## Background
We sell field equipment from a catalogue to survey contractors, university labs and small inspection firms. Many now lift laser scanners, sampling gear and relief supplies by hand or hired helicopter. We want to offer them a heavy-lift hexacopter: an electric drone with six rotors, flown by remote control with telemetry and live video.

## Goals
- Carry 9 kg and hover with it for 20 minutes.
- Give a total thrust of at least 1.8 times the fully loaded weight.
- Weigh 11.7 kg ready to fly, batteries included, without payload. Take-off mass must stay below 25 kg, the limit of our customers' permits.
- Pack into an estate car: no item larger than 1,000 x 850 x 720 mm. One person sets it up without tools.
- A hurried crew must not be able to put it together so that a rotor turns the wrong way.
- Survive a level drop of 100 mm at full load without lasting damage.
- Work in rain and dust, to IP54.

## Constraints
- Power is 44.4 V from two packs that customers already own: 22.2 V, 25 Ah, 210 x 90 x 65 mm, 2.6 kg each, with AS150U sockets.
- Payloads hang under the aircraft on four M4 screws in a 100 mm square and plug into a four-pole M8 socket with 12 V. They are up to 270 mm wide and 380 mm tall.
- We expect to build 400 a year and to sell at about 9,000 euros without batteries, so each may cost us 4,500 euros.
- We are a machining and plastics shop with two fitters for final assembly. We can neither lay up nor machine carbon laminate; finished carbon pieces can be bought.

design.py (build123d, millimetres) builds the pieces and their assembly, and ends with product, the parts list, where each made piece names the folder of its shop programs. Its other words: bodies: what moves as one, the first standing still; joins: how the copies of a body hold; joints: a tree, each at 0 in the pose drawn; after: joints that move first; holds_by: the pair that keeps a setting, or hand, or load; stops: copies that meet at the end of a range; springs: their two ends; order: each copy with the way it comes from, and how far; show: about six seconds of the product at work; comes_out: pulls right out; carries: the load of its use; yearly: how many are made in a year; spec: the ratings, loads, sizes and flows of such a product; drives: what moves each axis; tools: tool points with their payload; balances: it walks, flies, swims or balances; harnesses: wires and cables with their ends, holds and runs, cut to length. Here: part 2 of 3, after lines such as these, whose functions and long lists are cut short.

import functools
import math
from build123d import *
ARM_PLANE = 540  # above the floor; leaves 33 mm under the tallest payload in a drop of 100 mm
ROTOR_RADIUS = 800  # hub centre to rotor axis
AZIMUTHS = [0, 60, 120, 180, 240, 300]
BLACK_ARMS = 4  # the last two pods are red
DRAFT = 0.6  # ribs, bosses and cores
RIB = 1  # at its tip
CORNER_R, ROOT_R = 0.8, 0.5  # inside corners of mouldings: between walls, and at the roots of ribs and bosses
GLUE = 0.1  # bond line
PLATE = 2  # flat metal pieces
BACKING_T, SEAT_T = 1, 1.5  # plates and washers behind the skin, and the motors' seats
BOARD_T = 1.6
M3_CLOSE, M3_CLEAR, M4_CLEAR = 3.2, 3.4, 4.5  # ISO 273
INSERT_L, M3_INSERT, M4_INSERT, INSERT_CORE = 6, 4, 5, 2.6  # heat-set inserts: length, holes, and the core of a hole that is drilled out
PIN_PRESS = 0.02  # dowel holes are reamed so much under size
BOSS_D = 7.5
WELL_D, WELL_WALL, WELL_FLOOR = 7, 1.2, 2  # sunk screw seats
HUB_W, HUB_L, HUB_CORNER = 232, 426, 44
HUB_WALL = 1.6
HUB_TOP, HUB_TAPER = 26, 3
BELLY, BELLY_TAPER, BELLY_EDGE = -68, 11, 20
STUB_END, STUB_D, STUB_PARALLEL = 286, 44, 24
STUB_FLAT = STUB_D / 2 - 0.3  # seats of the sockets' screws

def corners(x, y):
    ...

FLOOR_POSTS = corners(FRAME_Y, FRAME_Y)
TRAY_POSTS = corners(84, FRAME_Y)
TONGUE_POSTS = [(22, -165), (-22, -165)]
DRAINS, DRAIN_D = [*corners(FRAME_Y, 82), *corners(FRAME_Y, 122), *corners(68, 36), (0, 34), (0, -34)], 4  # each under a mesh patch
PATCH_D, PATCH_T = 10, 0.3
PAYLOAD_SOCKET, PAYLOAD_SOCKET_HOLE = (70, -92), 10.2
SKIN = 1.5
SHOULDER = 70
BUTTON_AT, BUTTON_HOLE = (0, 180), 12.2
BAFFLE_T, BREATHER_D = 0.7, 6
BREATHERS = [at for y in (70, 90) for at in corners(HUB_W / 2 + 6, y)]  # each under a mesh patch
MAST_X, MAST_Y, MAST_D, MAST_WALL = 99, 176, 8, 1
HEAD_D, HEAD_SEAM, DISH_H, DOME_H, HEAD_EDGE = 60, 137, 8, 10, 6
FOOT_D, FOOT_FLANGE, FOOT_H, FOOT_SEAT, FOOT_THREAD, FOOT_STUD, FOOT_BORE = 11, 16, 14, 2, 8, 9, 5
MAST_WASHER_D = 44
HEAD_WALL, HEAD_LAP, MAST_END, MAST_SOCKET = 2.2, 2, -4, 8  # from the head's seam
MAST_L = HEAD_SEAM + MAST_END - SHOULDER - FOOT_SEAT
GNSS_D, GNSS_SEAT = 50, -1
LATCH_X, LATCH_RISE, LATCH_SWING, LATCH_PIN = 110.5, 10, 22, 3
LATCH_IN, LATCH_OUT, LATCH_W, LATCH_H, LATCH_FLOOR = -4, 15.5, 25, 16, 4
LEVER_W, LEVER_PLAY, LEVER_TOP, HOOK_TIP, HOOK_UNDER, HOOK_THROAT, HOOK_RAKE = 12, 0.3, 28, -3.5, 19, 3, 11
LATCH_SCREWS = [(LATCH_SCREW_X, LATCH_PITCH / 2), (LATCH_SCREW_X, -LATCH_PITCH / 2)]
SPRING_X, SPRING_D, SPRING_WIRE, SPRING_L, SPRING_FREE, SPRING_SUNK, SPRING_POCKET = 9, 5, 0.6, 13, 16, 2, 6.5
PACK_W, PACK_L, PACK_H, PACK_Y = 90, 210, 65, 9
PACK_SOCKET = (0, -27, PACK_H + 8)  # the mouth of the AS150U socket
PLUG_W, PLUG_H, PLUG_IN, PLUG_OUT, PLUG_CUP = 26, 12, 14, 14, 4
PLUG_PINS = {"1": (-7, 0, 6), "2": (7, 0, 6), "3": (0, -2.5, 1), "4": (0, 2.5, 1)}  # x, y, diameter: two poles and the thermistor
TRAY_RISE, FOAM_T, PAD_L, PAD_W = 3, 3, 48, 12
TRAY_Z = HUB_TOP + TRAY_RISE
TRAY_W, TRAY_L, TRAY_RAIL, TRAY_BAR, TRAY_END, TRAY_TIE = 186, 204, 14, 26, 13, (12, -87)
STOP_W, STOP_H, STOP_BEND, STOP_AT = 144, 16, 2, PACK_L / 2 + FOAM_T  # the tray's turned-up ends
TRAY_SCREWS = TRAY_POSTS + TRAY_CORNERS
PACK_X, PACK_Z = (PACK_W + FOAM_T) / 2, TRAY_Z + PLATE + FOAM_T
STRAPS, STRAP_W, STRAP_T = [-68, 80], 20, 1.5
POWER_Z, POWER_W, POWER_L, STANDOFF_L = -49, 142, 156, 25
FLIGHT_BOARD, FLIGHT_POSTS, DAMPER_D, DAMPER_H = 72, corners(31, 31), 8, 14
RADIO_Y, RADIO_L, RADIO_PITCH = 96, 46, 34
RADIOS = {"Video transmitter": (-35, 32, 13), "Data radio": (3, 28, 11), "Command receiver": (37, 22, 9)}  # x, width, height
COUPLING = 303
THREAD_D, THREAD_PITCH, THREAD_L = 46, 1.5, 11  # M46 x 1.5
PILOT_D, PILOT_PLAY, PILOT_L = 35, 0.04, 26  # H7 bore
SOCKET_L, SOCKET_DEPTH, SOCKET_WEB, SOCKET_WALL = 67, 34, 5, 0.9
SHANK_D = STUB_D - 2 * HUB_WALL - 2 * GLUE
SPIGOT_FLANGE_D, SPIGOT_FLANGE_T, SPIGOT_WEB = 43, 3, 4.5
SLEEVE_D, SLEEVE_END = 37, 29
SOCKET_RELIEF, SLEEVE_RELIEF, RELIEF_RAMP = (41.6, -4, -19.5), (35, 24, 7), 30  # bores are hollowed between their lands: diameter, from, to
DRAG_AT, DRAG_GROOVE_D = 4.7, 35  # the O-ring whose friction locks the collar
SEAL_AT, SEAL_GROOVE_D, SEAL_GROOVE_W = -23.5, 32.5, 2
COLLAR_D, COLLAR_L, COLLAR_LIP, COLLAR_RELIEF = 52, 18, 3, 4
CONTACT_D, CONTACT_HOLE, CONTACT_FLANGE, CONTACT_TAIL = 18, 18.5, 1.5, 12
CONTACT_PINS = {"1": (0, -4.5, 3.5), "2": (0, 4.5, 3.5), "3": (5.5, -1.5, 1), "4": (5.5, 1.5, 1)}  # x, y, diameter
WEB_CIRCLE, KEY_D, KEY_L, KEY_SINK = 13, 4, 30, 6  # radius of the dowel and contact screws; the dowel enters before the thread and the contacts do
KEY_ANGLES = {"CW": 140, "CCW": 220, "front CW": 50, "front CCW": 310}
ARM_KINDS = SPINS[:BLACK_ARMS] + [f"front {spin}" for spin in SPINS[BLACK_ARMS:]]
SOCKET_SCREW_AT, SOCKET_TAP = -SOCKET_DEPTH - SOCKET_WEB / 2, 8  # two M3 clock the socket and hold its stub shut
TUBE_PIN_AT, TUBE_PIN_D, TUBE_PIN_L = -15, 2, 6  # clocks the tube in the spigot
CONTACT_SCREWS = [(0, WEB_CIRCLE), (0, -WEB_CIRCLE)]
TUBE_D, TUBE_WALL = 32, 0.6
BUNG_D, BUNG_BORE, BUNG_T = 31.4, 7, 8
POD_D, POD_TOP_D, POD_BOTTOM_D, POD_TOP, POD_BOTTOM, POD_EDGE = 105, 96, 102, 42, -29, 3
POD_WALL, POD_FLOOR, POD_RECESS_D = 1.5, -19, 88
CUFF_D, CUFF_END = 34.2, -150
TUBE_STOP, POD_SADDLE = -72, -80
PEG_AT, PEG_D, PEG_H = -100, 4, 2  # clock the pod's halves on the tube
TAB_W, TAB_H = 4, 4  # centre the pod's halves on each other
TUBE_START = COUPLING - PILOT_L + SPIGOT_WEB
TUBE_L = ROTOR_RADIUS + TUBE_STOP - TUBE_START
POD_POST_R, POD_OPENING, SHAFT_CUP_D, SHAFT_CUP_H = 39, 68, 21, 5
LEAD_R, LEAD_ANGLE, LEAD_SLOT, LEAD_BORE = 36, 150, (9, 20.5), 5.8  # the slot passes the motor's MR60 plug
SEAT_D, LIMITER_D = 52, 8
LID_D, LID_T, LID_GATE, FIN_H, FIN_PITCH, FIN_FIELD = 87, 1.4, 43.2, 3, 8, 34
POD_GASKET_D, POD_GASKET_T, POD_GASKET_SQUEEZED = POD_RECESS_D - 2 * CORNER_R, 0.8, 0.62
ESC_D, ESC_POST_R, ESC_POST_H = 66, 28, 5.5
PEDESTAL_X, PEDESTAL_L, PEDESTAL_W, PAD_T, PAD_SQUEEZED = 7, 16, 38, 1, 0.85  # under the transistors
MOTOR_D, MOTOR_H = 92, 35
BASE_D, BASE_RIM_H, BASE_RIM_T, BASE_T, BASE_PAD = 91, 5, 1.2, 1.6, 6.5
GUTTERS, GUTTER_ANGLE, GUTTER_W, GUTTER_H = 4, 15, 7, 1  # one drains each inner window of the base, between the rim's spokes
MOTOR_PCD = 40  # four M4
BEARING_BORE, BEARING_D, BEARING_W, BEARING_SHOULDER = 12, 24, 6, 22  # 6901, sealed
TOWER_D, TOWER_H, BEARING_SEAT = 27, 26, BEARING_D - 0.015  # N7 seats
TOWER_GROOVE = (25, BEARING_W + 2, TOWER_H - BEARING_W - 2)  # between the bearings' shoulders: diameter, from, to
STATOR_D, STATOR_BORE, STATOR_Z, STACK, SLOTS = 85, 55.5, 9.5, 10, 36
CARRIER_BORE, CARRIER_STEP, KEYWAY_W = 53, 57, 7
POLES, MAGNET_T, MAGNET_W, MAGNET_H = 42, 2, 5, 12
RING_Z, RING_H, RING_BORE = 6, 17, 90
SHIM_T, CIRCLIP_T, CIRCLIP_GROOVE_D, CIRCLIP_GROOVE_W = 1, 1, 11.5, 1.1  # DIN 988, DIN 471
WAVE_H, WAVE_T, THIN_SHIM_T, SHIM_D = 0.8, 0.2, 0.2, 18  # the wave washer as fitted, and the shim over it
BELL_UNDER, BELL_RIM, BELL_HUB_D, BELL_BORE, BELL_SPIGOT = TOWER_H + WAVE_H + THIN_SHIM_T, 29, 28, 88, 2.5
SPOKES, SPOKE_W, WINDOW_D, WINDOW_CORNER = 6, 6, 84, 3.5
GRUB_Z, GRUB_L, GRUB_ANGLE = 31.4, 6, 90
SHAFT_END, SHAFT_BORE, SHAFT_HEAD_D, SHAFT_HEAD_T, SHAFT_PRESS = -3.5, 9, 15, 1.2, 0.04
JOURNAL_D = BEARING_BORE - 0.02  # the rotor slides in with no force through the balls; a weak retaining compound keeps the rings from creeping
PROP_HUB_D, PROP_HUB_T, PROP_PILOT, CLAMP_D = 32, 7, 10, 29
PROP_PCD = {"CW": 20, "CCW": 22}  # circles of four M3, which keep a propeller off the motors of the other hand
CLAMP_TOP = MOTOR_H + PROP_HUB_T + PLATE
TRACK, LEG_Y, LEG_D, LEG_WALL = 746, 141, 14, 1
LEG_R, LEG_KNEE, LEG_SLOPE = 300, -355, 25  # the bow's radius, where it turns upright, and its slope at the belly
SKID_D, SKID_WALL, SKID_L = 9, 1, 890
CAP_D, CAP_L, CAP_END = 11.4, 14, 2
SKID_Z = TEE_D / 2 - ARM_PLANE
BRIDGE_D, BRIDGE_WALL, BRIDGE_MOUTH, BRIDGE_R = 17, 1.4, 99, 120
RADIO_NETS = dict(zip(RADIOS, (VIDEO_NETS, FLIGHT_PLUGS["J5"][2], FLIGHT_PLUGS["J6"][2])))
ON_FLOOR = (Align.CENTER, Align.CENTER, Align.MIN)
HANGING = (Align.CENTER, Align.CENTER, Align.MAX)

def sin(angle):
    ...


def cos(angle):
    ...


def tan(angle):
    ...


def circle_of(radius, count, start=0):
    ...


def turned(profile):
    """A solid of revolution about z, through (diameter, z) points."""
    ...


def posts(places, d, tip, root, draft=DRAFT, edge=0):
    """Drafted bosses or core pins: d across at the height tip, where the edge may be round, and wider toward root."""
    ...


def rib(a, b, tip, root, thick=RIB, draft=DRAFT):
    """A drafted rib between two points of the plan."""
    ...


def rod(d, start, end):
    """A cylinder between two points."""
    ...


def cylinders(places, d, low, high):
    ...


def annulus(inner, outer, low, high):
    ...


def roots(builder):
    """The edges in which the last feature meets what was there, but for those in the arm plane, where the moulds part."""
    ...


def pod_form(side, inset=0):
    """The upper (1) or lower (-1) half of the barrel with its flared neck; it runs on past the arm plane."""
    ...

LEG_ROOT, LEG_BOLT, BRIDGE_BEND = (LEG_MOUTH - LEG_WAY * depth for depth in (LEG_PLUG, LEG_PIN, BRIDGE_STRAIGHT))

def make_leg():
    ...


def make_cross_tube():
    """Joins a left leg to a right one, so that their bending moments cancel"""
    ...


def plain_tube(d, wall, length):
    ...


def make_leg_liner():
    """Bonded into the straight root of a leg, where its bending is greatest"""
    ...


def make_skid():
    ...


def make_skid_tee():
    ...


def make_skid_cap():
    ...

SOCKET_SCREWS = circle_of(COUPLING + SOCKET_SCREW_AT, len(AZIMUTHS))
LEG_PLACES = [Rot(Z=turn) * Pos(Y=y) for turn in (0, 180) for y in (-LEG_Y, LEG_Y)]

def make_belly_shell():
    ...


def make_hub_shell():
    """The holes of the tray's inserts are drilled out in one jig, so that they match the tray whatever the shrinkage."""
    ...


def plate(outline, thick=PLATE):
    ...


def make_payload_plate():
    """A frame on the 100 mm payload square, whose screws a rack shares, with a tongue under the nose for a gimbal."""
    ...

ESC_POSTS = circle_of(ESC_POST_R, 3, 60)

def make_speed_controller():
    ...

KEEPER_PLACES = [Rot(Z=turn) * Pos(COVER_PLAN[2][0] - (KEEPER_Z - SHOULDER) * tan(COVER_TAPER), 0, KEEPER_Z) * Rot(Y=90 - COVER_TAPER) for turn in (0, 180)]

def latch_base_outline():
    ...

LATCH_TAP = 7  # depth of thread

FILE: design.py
SPRING_FOOT = LATCH_FLOOR - SPRING_SUNK - LATCH_RISE


def make_latch_base():
    with BuildPart() as base:
        extrude(latch_base_outline(), amount=LATCH_H)
        with Locations((0, 0, LATCH_FLOOR)):
            Box(4 * LATCH_OUT, LEVER_W + LEVER_PLAY, LATCH_H, align=ON_FLOOR, mode=Mode.SUBTRACT)
        add(cylinders([(SPRING_X, 0)], SPRING_POCKET, LATCH_FLOOR - SPRING_SUNK, LATCH_H), mode=Mode.SUBTRACT)
        add(cylinders(LATCH_SCREWS, 3, 0, LATCH_TAP) + cylinders(LATCH_SCREWS, 2.5, 0, LATCH_TAP + 2), mode=Mode.SUBTRACT)  # M3
        with Locations(Plane((0, 0, LATCH_RISE), z_dir=(0, 1, 0))):
            Hole((LATCH_PIN - PIN_PRESS) / 2)
    return base.part


def lever_outline():
    """Heel and tail stop on the base's floor. The undercut hook snaps right home once its tip is over the keeper, and a pull on the cover cannot open it."""
    heel, tail = LATCH_FLOOR - LATCH_RISE, LATCH_OUT - 1
    throat = HOOK_UNDER + (HOOK_THROAT - HOOK_TIP) * tan(HOOK_RAKE)
    with BuildSketch() as outline:
        Polygon((HOOK_TIP, heel), (HOOK_TIP + 2, heel), (tail, (heel + tail * sin(LATCH_SWING)) / cos(LATCH_SWING)), (tail, LEVER_TOP), (HOOK_THROAT, LEVER_TOP),
                (HOOK_TIP, HOOK_UNDER + 1.5), (HOOK_TIP, HOOK_UNDER), (HOOK_THROAT, throat), (HOOK_THROAT, 7), (HOOK_TIP, 3), align=None)
        fillet(outline.vertices().filter_by(lambda corner: corner.X > HOOK_THROAT - 0.1 and corner.Y > 0), 2.2)
    return outline.sketch


def make_latch_lever():
    with BuildPart() as lever:
        extrude(lever_outline(), amount=LEVER_W)
        Hole(LATCH_PIN / 2 + 0.03)
        add(rod(SPRING_POCKET, (SPRING_X, SPRING_FOOT, LEVER_W / 2), (SPRING_X, SPRING_FOOT + SPRING_L, LEVER_W / 2)), mode=Mode.SUBTRACT)
    return lever.part


def make_latch_spring():
    return plain_tube(SPRING_D, SPRING_WIRE, SPRING_L)


# ---------------------------------------------------------------- masts
FOOT_STUD_SIDE = [(FOOT_THREAD - 1.4, -FOOT_STUD), (FOOT_THREAD, 0.7 - FOOT_STUD), (FOOT_THREAD, 0), (FOOT_FLANGE, 0)]
FOOT_TOP_SIDE = [(FOOT_D - 0.6, FOOT_H), (FOOT_D, FOOT_H - 0.3), (FOOT_D, 5), (FOOT_FLANGE, 2)]
FOOT_RELIEF_D, FOOT_RELIEF_W = 6.7, 1.5


def make_mast_foot():
    with BuildPart() as foot:
        add(turned([(0, -FOOT_STUD), *FOOT_STUD_SIDE, *FOOT_TOP_SIDE[::-1], (0, FOOT_H)]))
        add(annulus(FOOT_RELIEF_D, FOOT_FLANGE, -FOOT_RELIEF_W, 0), mode=Mode.SUBTRACT)
        with Locations((0, 0, FOOT_H)):
            CounterBoreHole(FOOT_BORE / 2, MAST_D / 2 + GLUE, FOOT_H - FOOT_SEAT)
    return foot.part


def make_mast_washer():
    return plain_tube(MAST_WASHER_D, (MAST_WASHER_D - FOOT_THREAD - 0.4) / 2, BACKING_T)  # spreads a knock on the mast over the fairing


def make_mast():
    return plain_tube(MAST_D, MAST_WALL, MAST_L)


def head_form(height, inset=0):
    """One half of an antenna head, from its seam up or down."""
    with BuildPart() as form:
        with BuildSketch():
            Circle(HEAD_D / 2 - inset)
        extrude(amount=height - math.copysign(inset, height), taper=3)
        fillet(form.edges().sort_by(Axis.Z)[-1 if height > 0 else 0], HEAD_EDGE - inset)
    return form.part


def make_antenna_dish():
    with BuildPart() as dish:
        add(head_form(-DISH_H))
        add(head_form(-DISH_H, HEAD_WALL), mode=Mode.SUBTRACT)
        add(annulus(HEAD_D - 2 * HEAD_WALL, HEAD_D - HEAD_WALL - GLUE, 0, HEAD_LAP - 0.2))  # lip
        add(posts(circle_of(GNSS_D / 2 - 4, 6), 2.5, GNSS_SEAT, 1 - DISH_H))  # carry the receiver
        add(posts([(0, 0)], FOOT_D, MAST_END + SKIN, 1 - DISH_H) + posts([(0, 0)], FOOT_D, MAST_END - MAST_SOCKET, 1 - DISH_H))
        add(posts([(0, 0)], MAST_D + GLUE, MAST_END, MAST_END - MAST_SOCKET), mode=Mode.SUBTRACT)
        Hole(FOOT_BORE / 2)
    return dish.part


def make_antenna_dome():
    with BuildPart() as dome:
        add(head_form(DOME_H))
        add(head_form(DOME_H, HEAD_WALL), mode=Mode.SUBTRACT)
        Cylinder((HEAD_D - HEAD_WALL + GLUE) / 2, HEAD_LAP, align=ON_FLOOR, mode=Mode.SUBTRACT)
    return dome.part


# ---------------------------------------------------------------- arm coupling; profiles are (diameter, z), from the end that they are cut from
def relief(bore, d, start, end):
    """A hollow in a bore, whose ramps lead the mating piece from land to land."""
    ramp = (d - bore) / 2 / tan(RELIEF_RAMP)
    return [(bore, start), (d, start - ramp), (d, end + ramp), (bore, end)]


SOCKET_NOSE = [(THREAD_D - 2, 0), (THREAD_D, -1), (THREAD_D, 1 - THREAD_L)]
SOCKET_TAIL = [(SHANK_D - 0.6, -SOCKET_L), (SHANK_D, 0.3 - SOCKET_L), (SHANK_D, STUB_END - COUPLING), (STUB_D, STUB_END - COUPLING), (STUB_D, -THREAD_L), (THREAD_D, 1 - THREAD_L)]
SOCKET_BORE = [(PILOT_D + 1.2, 0), (PILOT_D, -1.5), (PILOT_D, -SOCKET_DEPTH), (CONTACT_HOLE, -SOCKET_DEPTH)]
SOCKET_BACK = [(SHANK_D - 2 * SOCKET_WALL, -SOCKET_L), (SHANK_D - 2 * SOCKET_WALL, -SOCKET_DEPTH - SOCKET_WEB), (CONTACT_HOLE, -SOCKET_DEPTH - SOCKET_WEB)]
SOCKET_GROOVE = (SHANK_D - 2 * SOCKET_WALL, -SOCKET_DEPTH, -PILOT_L - 1)  # round the contacts, past the end of the pilot
KEYS = {spin: (WEB_CIRCLE * cos(angle), WEB_CIRCLE * sin(angle)) for spin, angle in KEY_ANGLES.items()}


def make_arm_socket():
    with BuildPart() as socket:
        add(turned(SOCKET_NOSE + SOCKET_TAIL[-2::-1] + SOCKET_BACK + SOCKET_BORE[::-1]))
        add([turned(relief(PILOT_D, *SOCKET_RELIEF)), annulus(PILOT_D, *SOCKET_GROOVE)], mode=Mode.SUBTRACT)
        with Locations(*KEYS.values()):
            Hole((KEY_D - PIN_PRESS) / 2)
        with Locations(*CONTACT_SCREWS):
            Hole(1)  # M2
        with Locations(*[Plane((way * SHANK_D / 2, 0, SOCKET_SCREW_AT), z_dir=(way, 0, 0)) for way in (1, -1)]):
            CounterBoreHole(1.25, 1.5, SOCKET_TAP, SHANK_D / 2)  # M3
    return socket.part


SPIGOT_NOSE = [(PILOT_D - PILOT_PLAY - 1, -PILOT_L), (PILOT_D - PILOT_PLAY, 0.5 - PILOT_L), (PILOT_D - PILOT_PLAY, 0), (SPIGOT_FLANGE_D, 0), (SPIGOT_FLANGE_D, SPIGOT_FLANGE_T)]
SPIGOT_SLEEVE = [(SLEEVE_D - 2.6, SLEEVE_END), (SLEEVE_D, SLEEVE_END - 4), (SLEEVE_D, SPIGOT_FLANGE_T)]
SPIGOT_BORE = [(TUBE_D + 0.8, SLEEVE_END), (TUBE_D + 2 * GLUE, SLEEVE_END - 0.5), (TUBE_D + 2 * GLUE, SPIGOT_WEB - PILOT_L), (CONTACT_HOLE, SPIGOT_WEB - PILOT_L)]
KEY_HOLE = KEY_D + 0.06


def arm_spigot(spin):
    with BuildPart() as spigot:
        add(turned([(CONTACT_HOLE, -PILOT_L), *SPIGOT_NOSE, *SPIGOT_SLEEVE[::-1], *SPIGOT_BORE]))
        add(turned(relief(TUBE_D + 2 * GLUE, *SLEEVE_RELIEF)), mode=Mode.SUBTRACT)
        for floor, z in ((SEAL_GROOVE_D, SEAL_AT), (DRAG_GROOVE_D, DRAG_AT)):
            add(annulus(floor, SLEEVE_D + 1, z - SEAL_GROOVE_W / 2, z + SEAL_GROOVE_W / 2), mode=Mode.SUBTRACT)
        with Locations(Plane((*KEYS[spin], -PILOT_L), z_dir=(0, 0, -1))):
            CounterSinkHole(KEY_HOLE / 2, KEY_SINK / 2, SPIGOT_WEB + 1, 90)
        with Locations(*CONTACT_SCREWS):
            Hole(1)  # M2
        add(rod(TUBE_PIN_D - PIN_PRESS, (0, 0, TUBE_PIN_AT), (-PILOT_D, 0, TUBE_PIN_AT)), mode=Mode.SUBTRACT)
    return spigot.part


def make_arm_spigot_cw():
    return arm_spigot("CW")


def make_arm_spigot_ccw():
    return arm_spigot("CCW")


def make_arm_spigot_front_cw():
    return arm_spigot("front CW")


def make_arm_spigot_front_ccw():
    return arm_spigot("front CCW")


COLLAR_BACK = SPIGOT_FLANGE_T + COLLAR_LIP
COLLAR_MOUTH = COLLAR_BACK - COLLAR_L
COLLAR_BORE, COLLAR_LEAD, COLLAR_EDGE, COLLAR_RELIEF_D = SLEEVE_D + 0.5, 0.5, 1.5, THREAD_D + 0.4


def make_collar():
    """Knurled; it draws the spigot's flange against the socket. Its thread is 6H after hard anodising, and is greased against galling."""
    with BuildPart() as collar:
        add(annulus(COLLAR_BORE, COLLAR_D, COLLAR_MOUTH, COLLAR_BACK))
        chamfer(collar.edges().filter_by(GeomType.CIRCLE).group_by(SortBy.RADIUS)[-1], COLLAR_EDGE)
        add(cylinders([(0, 0)], THREAD_D, COLLAR_MOUTH, SPIGOT_FLANGE_T), mode=Mode.SUBTRACT)
        add(cylinders([(0, 0)], COLLAR_RELIEF_D, SPIGOT_FLANGE_T - COLLAR_RELIEF, SPIGOT_FLANGE_T), mode=Mode.SUBTRACT)
        chamfer(collar.edges().filter_by(GeomType.CIRCLE).group_by(SortBy.RADIUS)[0].sort_by(Axis.Z)[0], COLLAR_LEAD)
    return collar.part


TUBE_PIN_HOLE, PEG_HOLE = COUPLING + TUBE_PIN_AT - TUBE_START, ROTOR_RADIUS + PEG_AT - TUBE_START


def make_arm_tube():
    with BuildPart() as tube:
        add(plain_tube(TUBE_D, TUBE_WALL, TUBE_L), rotation=(0, 0, 90))
        # These holes lie in one plane, and set the rotor's axis upright
        add([rod(TUBE_PIN_D, (0, 0, TUBE_PIN_HOLE), (-TUBE_D, 0, TUBE_PIN_HOLE)), rod(PEG_D, (TUBE_D, 0, PEG_HOLE), (-TUBE_D, 0, PEG_HOLE))], mode=Mode.SUBTRACT)
    return tube.part


def make_tube_bung():
    """Closed-cell foam that seals the tube's outer end and holds the wires"""
    return plain_tube(BUNG_D, (BUNG_D - BUNG_BORE) / 2, BUNG_T)


# ---------------------------------------------------------------- pod
POD_POSTS = circle_of(POD_POST_R, 3)
MOTOR_SCREWS = circle_of(MOTOR_PCD / 2, 4, 45)
LEAD_AT = (LEAD_R * cos(LEAD_ANGLE), LEAD_R * sin(LEAD_ANGLE))
LEAD_PLACE = Pos(*LEAD_AT) * Rot(Z=LEAD_ANGLE)


def shaft_cup(wall=0):
    """The closed hollow in the pod's top that clears the end of the shaft"""
    return posts([(0, 0)], SHAFT_CUP_D + 2 * wall, POD_TOP - SHAFT_CUP_H - wall, POD_TOP, 2, CORNER_R + wall)


def pod_half(side, ribs):
    half = Keep.TOP if side > 0 else Keep.BOTTOM
    with BuildPart() as room:
        add(pod_form(side, POD_WALL))
        split(bisect_by=Plane.XY, keep=half)
        add(ribs + [rib((x, -TUBE_D), (x, TUBE_D), -side, side * TUBE_D, thick) for x, thick in ((POD_SADDLE, RIB), (TUBE_STOP, 2 * RIB))], mode=Mode.SUBTRACT)
        fillet(roots(room), ROOT_R)
    with BuildPart() as shell:
        add(pod_form(side))
        split(bisect_by=Plane.XY, keep=half)
        add(room.part, mode=Mode.SUBTRACT)
        add(rod(TUBE_D + 2 * GLUE, (CUFF_END - 1, 0, 0), (TUBE_STOP, 0, 0)), mode=Mode.SUBTRACT)
        add(rod(TUBE_D - 3, (TUBE_STOP - 1, 0, 0), (TUBE_STOP + 3, 0, 0)), mode=Mode.SUBTRACT)
        tip = TUBE_D / 2 - PEG_H
        with Locations((PEG_AT, 0)):  # the peg in the tube's cross hole
            add(turned([(d, side * z) for d, z in ((0, tip), (PEG_D - 1, tip), (PEG_D - 0.06, tip + 0.8), (PEG_D - 0.06, TUBE_D / 2 + 0.6), (0, TUBE_D / 2 + 0.6))]))
    return shell.part


@functools.cache
def make_pod_top():
    gussets = [rib(a, b, POD_TOP - 12, POD_TOP) for a, b in zip(circle_of(SEAT_D / 2 + ROOT_R + 0.5, 6), circle_of(POD_D / 2, 6))]
    with BuildPart() as shell:
        add(pod_half(1, gussets + shaft_cup(POD_WALL) + posts(POD_POSTS, BOSS_D - 0.5, 0, POD_TOP)))
        add(cylinders(POD_POSTS, M3_INSERT, 0, INSERT_L + 1) + posts(POD_POSTS, M3_CLEAR - 0.1, POD_TOP - POD_WALL, INSERT_L), mode=Mode.SUBTRACT)
        add(shaft_cup() + cylinders(MOTOR_SCREWS, LIMITER_D + 2 * GLUE, POD_TOP - 2 * POD_WALL, POD_TOP), mode=Mode.SUBTRACT)
        with BuildSketch(Plane.XY.offset(POD_TOP)), Locations(LEAD_PLACE):
            RectangleRounded(*LEAD_SLOT, 2)
        extrude(amount=-2 * POD_WALL, mode=Mode.SUBTRACT)
    return shell.part


def make_lead_grommet():
    """Grips the motor's leads and is bedded in sealant with them"""
    with BuildPart() as grommet:
        for grow, height in ((1.5, 1.5), (0.15, -5)):
            with BuildSketch():
                RectangleRounded(*(size + 2 * grow for size in LEAD_SLOT), 2 + grow)
            extrude(amount=height, taper=3)
        Hole(LEAD_BORE / 2)
    return grommet.part


POD_DRAIN = (-(POD_RECESS_D + POD_BOTTOM_D) / 4 - 1, 0)  # at the lowest point


@functools.cache
def make_pod_bottom():
    webs = [rib(a, b, 0, 2 * POD_FLOOR) for a, b in zip(POD_POSTS, circle_of(POD_D / 2, 3))]
    inside = POD_D / 2 - POD_WALL - 3 * GLUE
    with BuildPart() as shell:
        add(pod_half(-1, webs + posts(POD_POSTS, BOSS_D - 1, 0, POD_FLOOR)))
        add([rib(a, b, TAB_H, 0, RIB - 2 * TAB_H * tan(DRAFT)) for a, b in zip(circle_of(inside - TAB_W, 3), circle_of(inside, 3))])  # tabs
        add(posts(POD_POSTS, M3_CLEAR, POD_FLOOR, 0), mode=Mode.SUBTRACT)
        for places, d in (([(0, 0)], POD_OPENING), ([POD_DRAIN], 2)):
            add(cylinders(places, d, 2 * POD_BOTTOM, 0), mode=Mode.SUBTRACT)
    return shell.part


def make_pod_gasket():
    with BuildSketch() as outline:
        Circle(POD_GASKET_D / 2)
        Circle(POD_OPENING / 2, mode=Mode.SUBTRACT)
        with Locations(*POD_POSTS):
            Circle(M3_CLEAR / 2, mode=Mode.SUBTRACT)
    return plate(outline.sketch, POD_GASKET_T)


def make_motor_seat():
    with BuildSketch() as outline:
        Circle(SEAT_D / 2)
        Circle(SHAFT_CUP_D / 2 + POD_WALL + ROOT_R + 0.5, mode=Mode.SUBTRACT)
        with Locations(*MOTOR_SCREWS):
            Circle(M4_CLEAR / 2, mode=Mode.SUBTRACT)
    return plate(outline.sketch, SEAT_T)


def pedestal(inset=0):
    """The hollow land of the heat sink that rises to the transistors."""
    with BuildPart() as land:
        with BuildSketch(Plane.XY.offset(-LID_T)), Locations((PEDESTAL_X, 0)):
            RectangleRounded(PEDESTAL_L + 2 - 2 * inset, PEDESTAL_W + 2 - 2 * inset, 3.5 - inset)
        extrude(amount=LID_T + ESC_POST_H - PAD_SQUEEZED - inset, taper=5)
    return land.part


@functools.cache
def heat_sink_casting():
    with BuildPart() as lid:
        Cylinder(LID_D / 2, LID_T, align=HANGING)
        add(pedestal())
        add(pedestal(LID_T), mode=Mode.SUBTRACT)
        for x in range(-4 * FIN_PITCH + FIN_PITCH // 2, FIN_FIELD, FIN_PITCH):
            if abs(x - PEDESTAL_X) > PEDESTAL_L / 2 + 1:
                half = math.sqrt(FIN_FIELD**2 - x**2)
                add(rib((x, -half), (x, half), -LID_T - FIN_H, -LID_T, 1.2, 2))
        with Locations(*ESC_POSTS):
            Cone(3.2, 3, ESC_POST_H, align=ON_FLOOR)
            Cone(2.7, 2.9, LID_T + 2, align=HANGING)  # keeps the tapped hole blind
        fillet([edge for face in lid.faces().sort_by(SortBy.AREA)[-2:] for wire in face.inner_wires() for edge in wire.edges()], 0.5)
        split(bisect_by=Plane.ZX.offset(LID_GATE), keep=Keep.BOTTOM)
        with Locations(*POD_POSTS):
            Hole(M3_CLEAR / 2)
    return lid.part


ESC_TAP, ESC_CORE = 5.4, 6.4  # depths of thread and core hole


def make_heat_sink():
    with BuildPart() as lid:
        add(heat_sink_casting())
        for d, depth in ((3, ESC_TAP), (2.5, ESC_CORE)):  # M3
            add(cylinders(ESC_POSTS, d, ESC_POST_H - depth, ESC_POST_H), mode=Mode.SUBTRACT)
    return lid.part


def make_thermal_pad():
    with BuildSketch() as outline:
        RectangleRounded(PEDESTAL_L, PEDESTAL_W, 3)
    return plate(outline.sketch, PAD_T)


# ---------------------------------------------------------------- motor
def window(inner, outer, count, spoke):
    """The opening between two of count straight spokes, about +x."""
    with BuildSketch() as opening:
        Polygon((0, 0), (outer, -outer * tan(180 / count)), (outer, outer * tan(180 / count)), align=None)
        add(Rot(Z=180) * Circle(outer / 2, mode=Mode.PRIVATE), mode=Mode.INTERSECT)
        add(Rot(Z=180) * Circle(inner / 2, mode=Mode.PRIVATE), mode=Mode.SUBTRACT)
        for way in (1, -1):
            Rectangle(2 * outer, spoke, rotation=way * 180 / count, mode=Mode.SUBTRACT)
        fillet(opening.vertices(), WINDOW_CORNER)
    return opening.sketch


CARRIER_D = STATOR_BORE - 0.06  # the stator is bonded on
BASE_OUTSIDE = [(TOWER_D - 0.6, TOWER_H), (TOWER_D, TOWER_H - 0.3), (TOWER_D, STATOR_Z + STACK), (CARRIER_D - 0.8, STATOR_Z + STACK), (CARRIER_D, STATOR_Z + STACK - 0.4),
                (CARRIER_D, STATOR_Z), (CARRIER_STEP, STATOR_Z), (CARRIER_STEP, BASE_RIM_H), (BASE_D, BASE_RIM_H), (BASE_D, 0)]
BASE_TOP_SEAT = [(BEARING_D + 0.6, TOWER_H), (BEARING_SEAT, TOWER_H - 0.5), (BEARING_SEAT, TOWER_H - BEARING_W), (BEARING_SHOULDER, TOWER_H - BEARING_W)]
BASE_LOW_SEAT = [(d, TOWER_H - z) for d, z in BASE_TOP_SEAT]
BASE_TROUGHS = [(TOWER_D, CARRIER_BORE, BASE_PAD, STATOR_Z + STACK), (CARRIER_STEP, BASE_D - 2 * BASE_RIM_T, BASE_T, BASE_RIM_H)]  # inner, outer, floor, top
BASE_WINDOWS = [(TOWER_D + 1, CARRIER_BORE - 0.5, 4, 10, 0), (CARRIER_STEP + 1, BASE_D - 2 * BASE_RIM_T - 1, SPOKES, SPOKE_W, 30)]  # inner, outer, count, spoke, first angle
BELL_WINDOWS = (BELL_HUB_D + 1, WINDOW_D, SPOKES, SPOKE_W, 30)


def gutter():
    """A groove in the mounting face, from an inner window out through the rim."""
    with BuildSketch() as groove, Locations(((TOWER_D + BASE_D) / 4 + 4, 0)):
        SlotCenterToCenter((BASE_D - TOWER_D) / 2 - 4, GUTTER_W)
    return groove.sketch


def keyway():
    """A gap in the carrier for the stator's key, which brings the leads over their window"""
    with BuildSketch() as gap, Locations((CARRIER_BORE / 2, 0)):
        SlotCenterToCenter(KEYWAY_W + 1, KEYWAY_W)
    return gap.sketch


def make_motor_base():
    groove, gap = gutter(), keyway()
    with BuildPart() as base:
        add(turned(BASE_OUTSIDE + BASE_LOW_SEAT + BASE_TOP_SEAT[::-1]))
        add([annulus(BEARING_SHOULDER, *TOWER_GROOVE), *(annulus(*trough) for trough in BASE_TROUGHS)], mode=Mode.SUBTRACT)
        with BuildSketch():
            for inner, outer, count, spoke, first in BASE_WINDOWS:
                opening = window(inner, outer, count, spoke)
                with PolarLocations(0, count, first):
                    add(opening)
        extrude(amount=BASE_PAD, mode=Mode.SUBTRACT)
        with BuildSketch(), PolarLocations(0, GUTTERS, GUTTER_ANGLE):
            add(groove)
        extrude(amount=GUTTER_H, mode=Mode.SUBTRACT)
        extrude(Pos(Z=STATOR_Z) * gap, amount=STACK, mode=Mode.SUBTRACT)
        with Locations(*MOTOR_SCREWS):
            Hole(2)  # M4
    return base.part


PROP_SCREWS = {spin: circle_of(pcd / 2, 4, 45) for spin, pcd in PROP_PCD.items()}
RING_TOP = RING_Z + RING_H
BELL_CROWN = [(BELL_HUB_D, MOTOR_H), (BELL_HUB_D, MOTOR_H - 1), (MOTOR_D - 1.4, BELL_RIM), (MOTOR_D, BELL_RIM - 0.7)]
BELL_SKIRT = [(RING_BORE - 0.66, RING_TOP - BELL_SPIGOT), (RING_BORE - 0.06, RING_TOP - BELL_SPIGOT + 0.3), (RING_BORE - 0.06, RING_TOP), (MOTOR_D, RING_TOP)]
BELL_INSIDE = [(BELL_BORE, RING_TOP - BELL_SPIGOT), (BELL_BORE, BELL_UNDER), (BEARING_BORE, BELL_UNDER)]
BELL_TROUGH = (BELL_HUB_D - 1, 64, BELL_UNDER + 2, BELL_UNDER)  # under the spokes
HEAD_RECESS_D = SHAFT_HEAD_D + 0.5
BELL_RECESS = [(HEAD_RECESS_D, MOTOR_H), (HEAD_RECESS_D, MOTOR_H - SHAFT_HEAD_T), (BEARING_BORE + 0.8, MOTOR_H - SHAFT_HEAD_T), (BEARING_BORE, MOTOR_H - SHAFT_HEAD_T - 0.4)]


def motor_bell(spin):
    """With its shaft, ring and magnets it is balanced to G 6.3, by dabs of epoxy putty inside the rim."""
    inner, outer, count, spoke, first = BELL_WINDOWS
    screws, opening = PROP_SCREWS[spin], window(inner, outer, count, spoke)
    with BuildPart() as bell:
        add(turned(BELL_CROWN + BELL_SKIRT[::-1] + BELL_INSIDE + BELL_RECESS[::-1]))
        add(annulus(*BELL_TROUGH), mode=Mode.SUBTRACT)
        with BuildSketch(), PolarLocations(0, count, first):
            add(opening)
        extrude(amount=MOTOR_H, mode=Mode.SUBTRACT)
        with Locations(*screws):
            Hole(1.5)  # M3
        add(Rot(Z=GRUB_ANGLE) * rod(3, (0, 0, GRUB_Z), (inner / 2 + 1, 0, GRUB_Z)), mode=Mode.SUBTRACT)  # M3
    return bell.part


def make_motor_bell_cw():
    return motor_bell("CW")


def make_motor_bell_ccw():
    return motor_bell("CCW")


def make_flux_ring():
    with BuildPart() as ring:
        add(plain_tube(MOTOR_D, (MOTOR_D - RING_BORE) / 2, RING_H))
        chamfer(ring.edges().group_by(Axis.Z)[-1], 0.3)
    return ring.part


JOURNAL_END = TOWER_H + 0.3
SHAFT_LOW = [(BEARING_BORE - 1, SHAFT_END), (JOURNAL_D, SHAFT_END + 0.5), (JOURNAL_D, JOURNAL_END), (BEARING_BORE + SHAFT_PRESS, JOURNAL_END + 0.5),
             (BEARING_BORE + SHAFT_PRESS, MOTOR_H - SHAFT_HEAD_T), (SHAFT_HEAD_D, MOTOR_H - SHAFT_HEAD_T)]
SHAFT_TOP = [(PROP_PILOT - 1, CLAMP_TOP), (PROP_PILOT, CLAMP_TOP - 0.5), (PROP_PILOT, MOTOR_H - 0.2), (SHAFT_HEAD_D, MOTOR_H - 0.2)]
SHAFT_HOLLOWS = [(SHAFT_BORE, BELL_UNDER + 2), (PROP_PILOT - 3, CLAMP_TOP - 3)]  # drilled from below: diameter, end


def make_motor_shaft():
    """Its head takes the bell's lift, and the circlip hands it to the lower bearing"""
    with BuildPart() as shaft:
        add(turned([(0, SHAFT_END), *SHAFT_LOW, *SHAFT_TOP[::-1], (0, CLAMP_TOP)]))
        for d, end in SHAFT_HOLLOWS:
            add(turned([(0, SHAFT_END), (d, SHAFT_END), (d, end), (0, end + d / 2 * tan(20))]), mode=Mode.SUBTRACT)
        add(annulus(CIRCLIP_GROOVE_D, SHAFT_HEAD_D, -SHIM_T - CIRCLIP_GROOVE_W, -SHIM_T), mode=Mode.SUBTRACT)
    return shaft.part


def clamp_plate(spin):
    with BuildSketch() as outline:
        Circle(CLAMP_D / 2)
        Circle(PROP_PILOT / 2 + 0.2, mode=Mode.SUBTRACT)
        with Locations(*PROP_SCREWS[spin]):
            Circle(M3_CLEAR / 2, mode=Mode.SUBTRACT)
    return plate(outline.sketch)


def make_clamp_plate_cw():
    return clamp_plate("CW")


def make_clamp_plate_ccw():
    return clamp_plate("CCW")


# ---------------------------------------------------------------- bought parts
YOKE_R, TOOTH_W, TOOTH_TIP, COIL_T = 29.5, 2.3, 1.2, 1.1


def make_stator_core():
    with BuildPart() as core:
        with BuildSketch():
            Circle(STATOR_D / 2)
            Circle(STATOR_D / 2 - TOOTH_TIP, mode=Mode.SUBTRACT)
            with PolarLocations(STATOR_D / 2, SLOTS, 180 / SLOTS):
                Rectangle(4 * TOOTH_TIP, 2, mode=Mode.SUBTRACT)
            with PolarLocations((YOKE_R + STATOR_D / 2 - TOOTH_TIP) / 2, SLOTS):
                Rectangle(STATOR_D / 2 - YOKE_R, TOOTH_W)
            Circle(YOKE_R)
            Circle(STATOR_BORE / 2, mode=Mode.SUBTRACT)
        extrude(amount=STACK)
        chamfer(core.edges().filter_by(GeomType.CIRCLE).group_by(SortBy.RADIUS)[0], 0.3)
        with Locations((STATOR_BORE / 2 - 0.3, 0)):
            Box(1.6, KEYWAY_W - GLUE, STACK, align=ON_FLOOR)  # key
    return core.part

def make_stator_winding():
    with BuildPart() as coil:
        with BuildSketch(Plane.YZ.offset(YOKE_R + 1)), Locations((0, STACK / 2)):
            RectangleRounded(TOOTH_W + 2 * COIL_T, STACK + 4 * COIL_T, 2)
            Rectangle(TOOTH_W, STACK, mode=Mode.SUBTRACT)
        extrude(amount=STATOR_D / 2 - TOOTH_TIP - YOKE_R - 1.4)
    with BuildPart() as winding:
        with PolarLocations(0, SLOTS):
            add(coil.part)
        add(annulus(2 * YOKE_R, 2 * YOKE_R + 3, -1.5 * COIL_T, -0.5 * COIL_T))  # the links from coil to coil
    return winding.part


def make_rotor_magnets():
    with BuildPart() as magnets:
        with BuildSketch():
            with PolarLocations(RING_BORE / 2, POLES):
                Rectangle(3 * MAGNET_T, MAGNET_W)
            Circle(RING_BORE / 2 - 0.04, mode=Mode.INTERSECT)
            Circle(RING_BORE / 2 - MAGNET_T, mode=Mode.SUBTRACT)
        extrude(amount=MAGNET_H)
        add(annulus(RING_BORE - MAGNET_T, RING_BORE - 0.2, -1.5, MAGNET_H / 2))  # the comb that spaces them; the bell's skirt stops them
    return magnets.part


def make_bearing_inner():
    with BuildPart() as ring:
        add(annulus(BEARING_BORE, 15.8, 0, BEARING_W))
        chamfer(ring.edges().filter_by(GeomType.CIRCLE).group_by(SortBy.RADIUS)[0], 0.3)
    return ring.part


def make_bearing_outer():
    with BuildPart() as ring:
        add(annulus(20.6, BEARING_D, 0, BEARING_W))
        chamfer(ring.edges().filter_by(GeomType.CIRCLE).group_by(SortBy.RADIUS)[-1], 0.3)
        add(annulus(15.9, 21, 0.3, BEARING_W - 0.3))  # balls between their seals
    return ring.part


def make_wave_washer():
    """Preloads both bearings; drawn at its fitted height"""
    rise = (WAVE_H - WAVE_T) / 2
    rims = [Edge.make_spline([(d / 2 * cos(a), d / 2 * sin(a), rise + rise * cos(3 * a)) for a in range(0, 360, 10)], periodic=True) for d in (BEARING_BORE + 0.2, SHIM_D)]
    with BuildPart() as washer:
        extrude(Face.make_surface_from_curves(*rims), amount=WAVE_T, dir=(0, 0, 1))
    return washer.part


def make_circlip():
    """DIN 471, 12 x 1"""
    inner, lug, back, gap = CIRCLIP_GROOVE_D / 2, 3.3, 1.8, 3.3
    with BuildPart() as ring:
        with BuildSketch():
            with Locations((0, 0.2 * back)):
                Circle(inner + 0.8 * back)
            Rectangle(gap + 2 * lug, inner + lug, align=(Align.CENTER, Align.MAX))
            Circle(inner + lug - 0.1, mode=Mode.INTERSECT)
            Circle(inner, mode=Mode.SUBTRACT)
            Rectangle(gap, inner + 2 * lug, align=(Align.CENTER, Align.MAX), mode=Mode.SUBTRACT)
            with Locations((0, -6.6)), GridLocations(gap + lug, 0, 2, 1):
                Circle(0.85, mode=Mode.SUBTRACT)
        extrude(amount=CIRCLIP_T)
    return ring.part


CAP_HEADS = {2: (3.8, 2, 1.5), 3: (5.5, 3, 2.5)}  # ISO 4762: diameter, height, key
BUTTON_HEADS = {3: (5.7, 1.65, 2), 4: (7.6, 2.2, 2.5)}  # ISO 7380


def hexagon(across, low, high):
    with BuildPart() as prism:
        with BuildSketch(Plane.XY.offset(low)):
            RegularPolygon(across / 2, 6, major_radius=False)
        extrude(amount=high - low)
    return prism.part


@functools.cache
def make_cap_screw(d, length):
    head, high, key = CAP_HEADS[d]
    with BuildPart() as screw:
        add(turned([(0, -length), (0.76 * d, -length), (d, 0.12 * d - length), (d, 0), (head, 0), (head, 0.9 * high), (0.9 * head, high), (0, high)]))
        add(hexagon(key, 0.45 * high, high), mode=Mode.SUBTRACT)
    return screw.part


@functools.cache
def make_button_screw(d, length):
    head, high, key = BUTTON_HEADS[d]
    with BuildPart() as screw:
        with BuildSketch(Plane.XZ):
            with BuildLine():
                side = Polyline((0.65 * key, high), (0, high), (0, -length), (0.38 * d, -length), (d / 2, 0.12 * d - length), (d / 2, 0), (head / 2, 0), (head / 2, 0.15 * high))
                RadiusArc(side @ 1, side @ 0, -0.6 * head)
            make_face()
        revolve(axis=Axis.Z)
        add(hexagon(key, 0.35 * high, high), mode=Mode.SUBTRACT)
    return screw.part


@functools.cache
def make_dowel(d, length):
    with BuildPart() as pin:
        Cylinder(d / 2, length, align=ON_FLOOR)
        chamfer(pin.edges().filter_by(GeomType.CIRCLE), d / 10)
    return pin.part


def make_grub_screw():
    with BuildPart() as screw:
        Cylinder(1.5, GRUB_L, align=HANGING)
        chamfer(screw.edges().sort_by(Axis.Z)[0], 0.35)
        add(hexagon(1.5, -1.6, 0), mode=Mode.SUBTRACT)
    return screw.part


def make_nut(d, across, high, collar=0):
    with BuildPart() as nut:
        add(hexagon(across, 0, high))
        if collar:
            Cylinder(0.47 * across, high + collar, align=ON_FLOOR)
        Hole(d / 2)
    return nut.part


@functools.cache
def make_insert(d):
    return annulus(d, d + 1, -INSERT_L, 0)


def make_standoff():
    with BuildPart() as post:
        add(hexagon(5.5, 0, STANDOFF_L))
        Cylinder(1.5, INSERT_L, align=HANGING)
        with Locations((0, 0, STANDOFF_L)):
            Hole(1.5, 8)
    return post.part


def make_o_ring(bore):
    with BuildPart() as ring:
        Torus((bore + 1.5) / 2, 1.5 / 2)
    return ring.part


CONTACT_FACE = (SOCKET_DEPTH - PILOT_L) / 2 - 0.1


def make_contact(male):
    """One half of the arm's blind-mate connector, whose pins float in the body; it faces +z"""
    with BuildPart() as contact:
        with BuildSketch():
            SlotCenterToCenter(2 * WEB_CIRCLE, 6, rotation=90)
        extrude(amount=CONTACT_FLANGE)
        add(cylinders([(0, 0)], CONTACT_D, 4 - CONTACT_TAIL, CONTACT_FACE))
        with Locations(*CONTACT_SCREWS):
            Hole(1.2)
        for x, y, d in CONTACT_PINS.values():
            add(cylinders([(x, y)], d, -CONTACT_TAIL, CONTACT_FACE + 6 if male else 0))
            if not male:
                add(cylinders([(x, y)], d + 0.04, CONTACT_FACE - 7, CONTACT_FACE), mode=Mode.SUBTRACT)
    return contact.part


def plug_outline(grow=0):
    """AS150U: both poles in one shell, whose two cut corners let it in one way only."""
    with BuildSketch() as outline:
        Rectangle(PLUG_W + 2 * grow, PLUG_H + 2 * grow)
        chamfer(outline.vertices().group_by(Axis.X)[0], 3)
    return outline.sketch


PACK_MOUTH = Pos(*PACK_SOCKET) * Rot(X=90)


def make_battery():
    socket = plug_outline()
    with BuildPart() as pack:
        Box(PACK_W, PACK_L, PACK_H, align=ON_FLOOR)
        fillet(pack.edges(), 3)
        with Locations(PACK_SOCKET):
            Box(PLUG_W + 4, 20, 17, align=(Align.CENTER, Align.MIN, Align.CENTER))
        extrude(PACK_MOUTH * socket, amount=-PLUG_IN - 0.5, mode=Mode.SUBTRACT)
    return pack.part


def make_battery_plug():
    nose, grip = plug_outline(0.02), plug_outline(1)  # a push fit
    with BuildPart() as plug:
        extrude(nose, amount=-PLUG_IN)
        chamfer(plug.edges().group_by(Axis.Z)[0], 0.5)
        extrude(grip, amount=PLUG_OUT)
        for x, y, d in PLUG_PINS.values():
            add(cylinders([(x, y)], d, PLUG_OUT, PLUG_OUT + PLUG_CUP))
    return plug.part


def make_battery_strap():
    width, height = 2 * PACK_W + FOAM_T, PACK_Z + PACK_H - TRAY_Z
    with BuildPart() as strap:
        with BuildSketch(Plane.XZ), Locations((0, height / 2)):
            RectangleRounded(width + 2 * STRAP_T, height + 2 * STRAP_T, STRAP_T)
            Rectangle(width, height, mode=Mode.SUBTRACT)
        extrude(amount=STRAP_W / 2, both=True)
        with Locations((0, 0, height + STRAP_T)):
            Box(16, STRAP_W + 4, 3, align=ON_FLOOR)  # buckle
    return strap.part


def make_radio(name):
    x, width, height = RADIOS[name]
    with BuildPart() as case:
        Box(width, RADIO_L, height, align=ON_FLOOR)
        fillet(case.edges().filter_by(Axis.Z), 2)
        with Locations((0, 6, height)), GridLocations(4, 0, width // 4 - 1, 1):
            Box(2, RADIO_L - 20, 2, mode=Mode.SUBTRACT)  # cooling grooves
        add(cylinders([(0, RADIO_PITCH / 2), (0, -RADIO_PITCH / 2)], 3, 0, 5), mode=Mode.SUBTRACT)
        with Locations((0, -RADIO_L / 2, height / 2)):
            Box(1.6 + 1.25 * len(RADIO_NETS[name]), 6, 4.4, mode=Mode.SUBTRACT)  # JST GH socket
    return case.part


FEED_L, FEED_H = 6, 3  # where an aerial's lead is soldered on


def aerial(arm, width, angles):
    with BuildPart() as strip:
        for angle in angles:
            Box(arm, width, 0.5, rotation=(0, 0, angle), align=(Align.MIN, Align.CENTER, Align.MIN))
        Box(FEED_L, FEED_L, FEED_H, align=ON_FLOOR)
    return strip.part


def make_data_aerial():
    return aerial(80, 10, (45, 135))  # two quarter waves of 900 MHz, at a right angle so that it has no null


def make_link_aerial():
    return aerial(17.5, 9, (0, 180))


def make_gnss_receiver():
    with BuildPart() as receiver:
        Cylinder(GNSS_D / 2, 1.2, align=ON_FLOOR)
        Box(25, 25, 5.2, align=ON_FLOOR)  # ceramic patch
    return receiver.part


DAMPER_TAP, DAMPER_WAIST = 4, 3


def make_damper():
    """Four of 0.15 N/mm carry the flight controller at about 23 Hz, well under the rotors' 42 Hz"""
    half = [(0, 0), (DAMPER_D, 0), (DAMPER_D, DAMPER_TAP), (DAMPER_WAIST, DAMPER_TAP + 1)]
    with BuildPart() as mount:
        add(turned(half + [(d, DAMPER_H - z) for d, z in half[::-1]]))
        add(cylinders([(0, 0)], 3, 0, DAMPER_TAP) + cylinders([(0, 0)], 3, DAMPER_H - DAMPER_TAP, DAMPER_H), mode=Mode.SUBTRACT)
    return mount.part


BUTTON_DEPTH, BUTTON_TRAVEL, BUTTON_LUGS = 23, 1.5, corners(2.5, 2)


def make_button_body():
    with BuildPart() as body:
        add(turned([(0, -18), (10, -18), (10, -12), (12, -12), (12, 0), (14, 0), (14, 0.7), (12.4, 1.5), (9.2, 1.5), (9.2, -1 - BUTTON_TRAVEL), (0, -1 - BUTTON_TRAVEL)]))
        with Locations((0, 0, -BUTTON_DEPTH)), Locations(*BUTTON_LUGS):
            Box(0.5, 2.2, 5, align=ON_FLOOR)
    return body.part


def make_button_cap():
    with BuildPart() as cap:
        add(cylinders([(0, 0)], 9, -1, 1.8))
        fillet(cap.edges().sort_by(Axis.Z)[-1], 0.25)
    return cap.part


PAYLOAD_SOCKET_BACK, PAYLOAD_SOCKET_FACE = 10, -8
PAYLOAD_PINS = [(1.7, -0.5), (1.1, 1.45), (-1.7, -0.5), (-1.1, 1.45)]


def make_payload_socket():
    """IEC 61076-2-104, M8 A, four sockets: M8 x 1 inside for the plug, M10 x 0.75 outside for the panel"""
    face, back = PAYLOAD_SOCKET_FACE, PAYLOAD_SOCKET_BACK - 3
    with BuildPart() as socket:
        add(turned([(0, face + 0.5), (5.4, face + 0.5), (5.4, face + 7), (8, face + 7), (8, face), (9.2, face), (10, face + 0.4), (10, back), (0, back)]))
        add(hexagon(13, 0, 2))
        add(cylinders(PAYLOAD_PINS, 1, 0, PAYLOAD_SOCKET_BACK))
        add(cylinders(PAYLOAD_PINS, 1, face, face + 7), mode=Mode.SUBTRACT)
    return socket.part


# ---------------------------------------------------------------- places
FLIP = Rot(X=180)
HUB = Pos(Z=ARM_PLANE)
ARMS = [HUB * Rot(Z=azimuth) for azimuth in AZIMUTHS]
COUPLINGS = [arm * Pos(X=COUPLING) * Rot(Y=90) for arm in ARMS]
HUB_CONTACTS = [joint * Pos(Z=-SOCKET_DEPTH) for joint in COUPLINGS]
ARM_CONTACTS = [joint * Pos(Z=-PILOT_L) * FLIP for joint in COUPLINGS]
PODS = [arm * Pos(X=ROTOR_RADIUS) for arm in ARMS]
MOTORS = [pod * Pos(Z=POD_TOP) for pod in PODS]
PROPS = [motor * Pos(Z=MOTOR_H + PROP_HUB_T / 2) * Rot(Z=90) for motor in MOTORS]
LIDS = [pod * Pos(Z=POD_FLOOR - POD_GASKET_SQUEEZED) for pod in PODS]
SKIDS = [HUB * Rot(Z=turn) * Pos(TRACK / 2, 0, SKID_Z) for turn in (0, 180)]
LEG_BOLTS = [HUB * Rot(Z=turn) * Pos(LEG_BOLT) * Pos(Y=way * LEG_Y) * Rot(X=way * 90) for turn in (0, 180) for way in (-1, 1)]
LATCHES = [HUB * Rot(Z=turn) * Pos(LATCH_X, 0, SHOULDER) for turn in (0, 180)]
PIVOTS = [latch * Pos(Z=LATCH_RISE) * Rot(X=90) for latch in LATCHES]
KEEPERS = [HUB * place for place in KEEPER_PLACES]
BACKED = SKIN + BACKING_T
BUTTON = HUB * Pos(*BUTTON_AT, SHOULDER)
PACKS = [(PACK_X, PACK_Y), (-PACK_X, PACK_Y)]
PACK_PLUGS = [HUB * Pos(*pack, PACK_Z) * PACK_MOUTH for pack in PACKS]
TRAY_HALVES = [HUB * Pos(0, PACK_Y, TRAY_Z + PLATE) * Rot(Z=turn) for turn in (0, 180)]
TRAY_PADS = [half * place for half in TRAY_HALVES for place in (
    *(Pos(x, (TRAY_L - TRAY_END) / 2) for x, y in PACKS), *(Pos(x, STOP_AT, STOP_BEND + PAD_W / 2) * Rot(X=90) for x, y in PACKS), Pos((TRAY_W - TRAY_RAIL) / 2, 0) * Rot(Z=90))]
MIDDLE_PAD = HUB * Pos(-FOAM_T / 2, PACK_Y, PACK_Z + PACK_H / 2) * Plane.YZ.location
# Both transmitters' aerials are at the front; the command receiver's two are at the rear, square to each other. All but the data aerial lie in the belly
AERIAL_Z, BELLY_FLOOR = -30, BELLY + HUB_WALL
END_WALL = Pos(0, HUB_L / 2 - HUB_WALL + AERIAL_Z * tan(BELLY_TAPER), AERIAL_Z) * Rot(X=90 - BELLY_TAPER) * Rot(Z=90)
DATA_AERIAL = HUB * Pos(0, -238, HUB_TOP + BAFFLE_T)
LINK_AERIALS = [HUB * Rot(Z=180) * Pos(X=25) * END_WALL, HUB * Pos(X=35) * END_WALL, HUB * Pos(-25, 162, BELLY_FLOOR) * Rot(Z=-90)]


def at(frames, places, z=0, turn=Location()):
    """The places (x, y) at the height z, in each of the frames."""
    return [frame * Pos(x, y, z) * turn for frame in frames for x, y in places]


def placed(piece, places):
    return [place * piece for place in places]


CENTRE = [(0, 0)]

if __name__ == "__main__":
    bearings = [motor * Pos(Z=z) for motor in MOTORS for z in (0, TOWER_H - BEARING_W)]
    assembly = Compound(children=[
        HUB * make_belly_shell(),  # Belly shell-1
        HUB * make_hub_shell(),  # Hub shell-1
        *placed(make_insert(4), at([HUB], FLOOR_POSTS + TONGUE_POSTS, BELLY, FLIP)),  # Payload insert
        *placed(make_insert(3), at([HUB], FLOOR_POSTS, POWER_Z)),  # Floor insert
        *placed(make_insert(3), at([HUB], TRAY_POSTS, 0, FLIP)),  # Tie insert
        *placed(make_insert(3), at([HUB], TRAY_SCREWS, TRAY_Z)),  # Deck insert
        *placed(make_cap_screw(3, 8), at([HUB], TRAY_POSTS, -WELL_FLOOR, FLIP)),  # Tie screw
        HUB * Pos(Z=BELLY - PLATE) * make_payload_plate(),  # Payload plate-1
        *placed(make_button_screw(4, 8), at([HUB], FLOOR_POSTS + TONGUE_POSTS, BELLY - PLATE, FLIP)),  # Payload screw
        HUB * Pos(*PAYLOAD_SOCKET, BELLY + HUB_WALL) * make_payload_socket(),  # Payload socket-1
        HUB * Pos(*PAYLOAD_SOCKET, BELLY) * FLIP * make_nut(10, 12, 2.5),  # Payload socket nut-1
        *placed(annulus(0, PATCH_D, 0, PATCH_T), at([HUB], DRAINS, BELLY, FLIP) + at([HUB], BREATHERS, HUB_TOP + BAFFLE_T)),  # Mesh patch
        *placed(make_cross_tube(), at([HUB], [(0, -LEG_Y), (0, LEG_Y)])),  # Cross tube
        *placed(make_leg(), [HUB * place for place in LEG_PLACES]),  # Leg
        *placed(make_leg_liner(), [HUB * place * Pos(LEG_ROOT) * Rot(Y=90 + LEG_SLOPE) for place in LEG_PLACES]),  # Leg liner
        *placed(make_cap_screw(3, 25), at(LEG_BOLTS, CENTRE, BRIDGE_D / 2)),  # Leg bolt
        *placed(make_nut(3, 5.5, 2.4, 1.6), at(LEG_BOLTS, CENTRE, -BRIDGE_D / 2, FLIP)),  # Leg nut
        *placed(make_skid_tee(), at(SKIDS, [(0, -LEG_Y), (0, LEG_Y)])),  # Skid tee
        *placed(make_skid(), at(SKIDS, [(0, SKID_L / 2)], 0, Rot(X=90))),  # Skid
        *placed(make_skid_cap(), [skid * Pos(Y=way * (SKID_L / 2 + CAP_END)) * Rot(X=way * 90) for skid in SKIDS for way in (-1, 1)]),  # Skid cap
        *placed(make_arm_socket(), COUPLINGS),  # Arm socket
        *placed(make_button_screw(3, 8), at([HUB], SOCKET_SCREWS, STUB_FLAT) + at([HUB], SOCKET_SCREWS, -STUB_FLAT, FLIP)),  # Socket screw
        *placed(make_dowel(KEY_D, KEY_L), [joint * Pos(*KEYS[kind], -SOCKET_DEPTH - SOCKET_WEB) for joint, kind in zip(COUPLINGS, ARM_KINDS)]),  # Arm dowel
        *placed(make_contact(False), HUB_CONTACTS),  # Hub contact
        *placed(make_cap_screw(2, 5), at(HUB_CONTACTS, CONTACT_SCREWS, CONTACT_FLANGE)),  # Hub contact screw
        *placed(make_contact(True), ARM_CONTACTS),  # Arm contact
        *placed(make_cap_screw(2, 5), at(ARM_CONTACTS, CONTACT_SCREWS, CONTACT_FLANGE)),  # Arm contact screw
        *placed(make_arm_spigot_cw(), COUPLINGS[0:BLACK_ARMS:2]),  # Arm spigot CW
        *placed(make_arm_spigot_ccw(), COUPLINGS[1:BLACK_ARMS:2]),  # Arm spigot CCW
        COUPLINGS[4] * make_arm_spigot_front_cw(),  # Arm spigot front CW-1
        COUPLINGS[5] * make_arm_spigot_front_ccw(),  # Arm spigot front CCW-1
        *placed(make_dowel(TUBE_PIN_D, TUBE_PIN_L), at(COUPLINGS, [(0.2 - PILOT_D / 2, 0)], TUBE_PIN_AT, Rot(Y=90))),  # Tube pin
        *placed(make_o_ring(32), at(COUPLINGS, CENTRE, SEAL_AT)),  # Coupling seal
        *placed(make_o_ring(DRAG_GROOVE_D), at(COUPLINGS, CENTRE, DRAG_AT)),  # Collar ring
        *placed(make_collar(), COUPLINGS),  # Collar
        *placed(make_arm_tube(), at(COUPLINGS, CENTRE, TUBE_START - COUPLING)),  # Arm tube
        *placed(make_tube_bung(), at(COUPLINGS, CENTRE, TUBE_START - COUPLING + TUBE_L - BUNG_T)),  # Tube bung
        *placed(make_pod_top(), PODS[:BLACK_ARMS]),  # Pod top
        *placed(make_pod_top(), PODS[BLACK_ARMS:]),  # Red pod top
        *placed(make_pod_bottom(), PODS[:BLACK_ARMS]),  # Pod bottom
        *placed(make_pod_bottom(), PODS[BLACK_ARMS:]),  # Red pod bottom
        *placed(make_insert(3), at(PODS, POD_POSTS, 0, FLIP)),  # Pod insert
        *placed(make_cap_screw(3, 25), at(LIDS, POD_POSTS, -LID_T, FLIP)),  # Pod screw
        *placed(make_lead_grommet(), [motor * LEAD_PLACE for motor in MOTORS]),  # Lead grommet
        *placed(make_heat_sink(), LIDS),  # Heat sink
        *placed(make_pod_gasket(), LIDS),  # Pod gasket
        *placed(make_thermal_pad(), at(LIDS, [(PEDESTAL_X, 0)], ESC_POST_H - PAD_SQUEEZED)),  # Thermal pad
        *placed(make_speed_controller(), at(LIDS, CENTRE, ESC_POST_H)),  # Speed controller
        *placed(make_button_screw(3, 6), at(LIDS, ESC_POSTS, ESC_POST_H + BOARD_T)),  # Controller screw
        *placed(make_motor_seat(), at(MOTORS, CENTRE, -POD_WALL - SEAT_T)),  # Motor seat
        *placed(annulus(4.3, LIMITER_D, 0, POD_WALL), at(MOTORS, MOTOR_SCREWS, -POD_WALL)),  # Motor spacer
        *placed(make_button_screw(4, 10), at(MOTORS, MOTOR_SCREWS, -POD_WALL - SEAT_T, FLIP)),  # Motor screw
        *placed(make_motor_base(), MOTORS),  # Motor base
        *placed(make_stator_core(), at(MOTORS, CENTRE, STATOR_Z)),  # Stator core
        *placed(make_stator_winding(), at(MOTORS, CENTRE, STATOR_Z)),  # Stator winding
        *placed(make_bearing_outer(), bearings),  # Bearing outer ring
        *placed(make_bearing_inner(), bearings),  # Bearing inner ring
        *placed(annulus(BEARING_BORE + 0.06, SHIM_D, 0, SHIM_T), at(MOTORS, CENTRE, -SHIM_T)),  # Shim
        *placed(make_wave_washer(), at(MOTORS, CENTRE, TOWER_H)),  # Wave washer
        *placed(annulus(BEARING_BORE + 0.06, SHIM_D, 0, THIN_SHIM_T), at(MOTORS, CENTRE, TOWER_H + WAVE_H)),  # Thin shim
        *placed(make_circlip(), at(MOTORS, CENTRE, -SHIM_T - CIRCLIP_T)),  # Circlip
        *placed(make_motor_shaft(), MOTORS),  # Motor shaft
        *placed(make_motor_bell_cw(), MOTORS[0::2]),  # Motor bell CW
        *placed(make_motor_bell_ccw(), MOTORS[1::2]),  # Motor bell CCW
        *placed(make_grub_screw(), [motor * Rot(Z=GRUB_ANGLE) * Pos(BEARING_BORE / 2 + GRUB_L, 0, GRUB_Z) * Rot(Y=90) for motor in MOTORS]),  # Grub screw
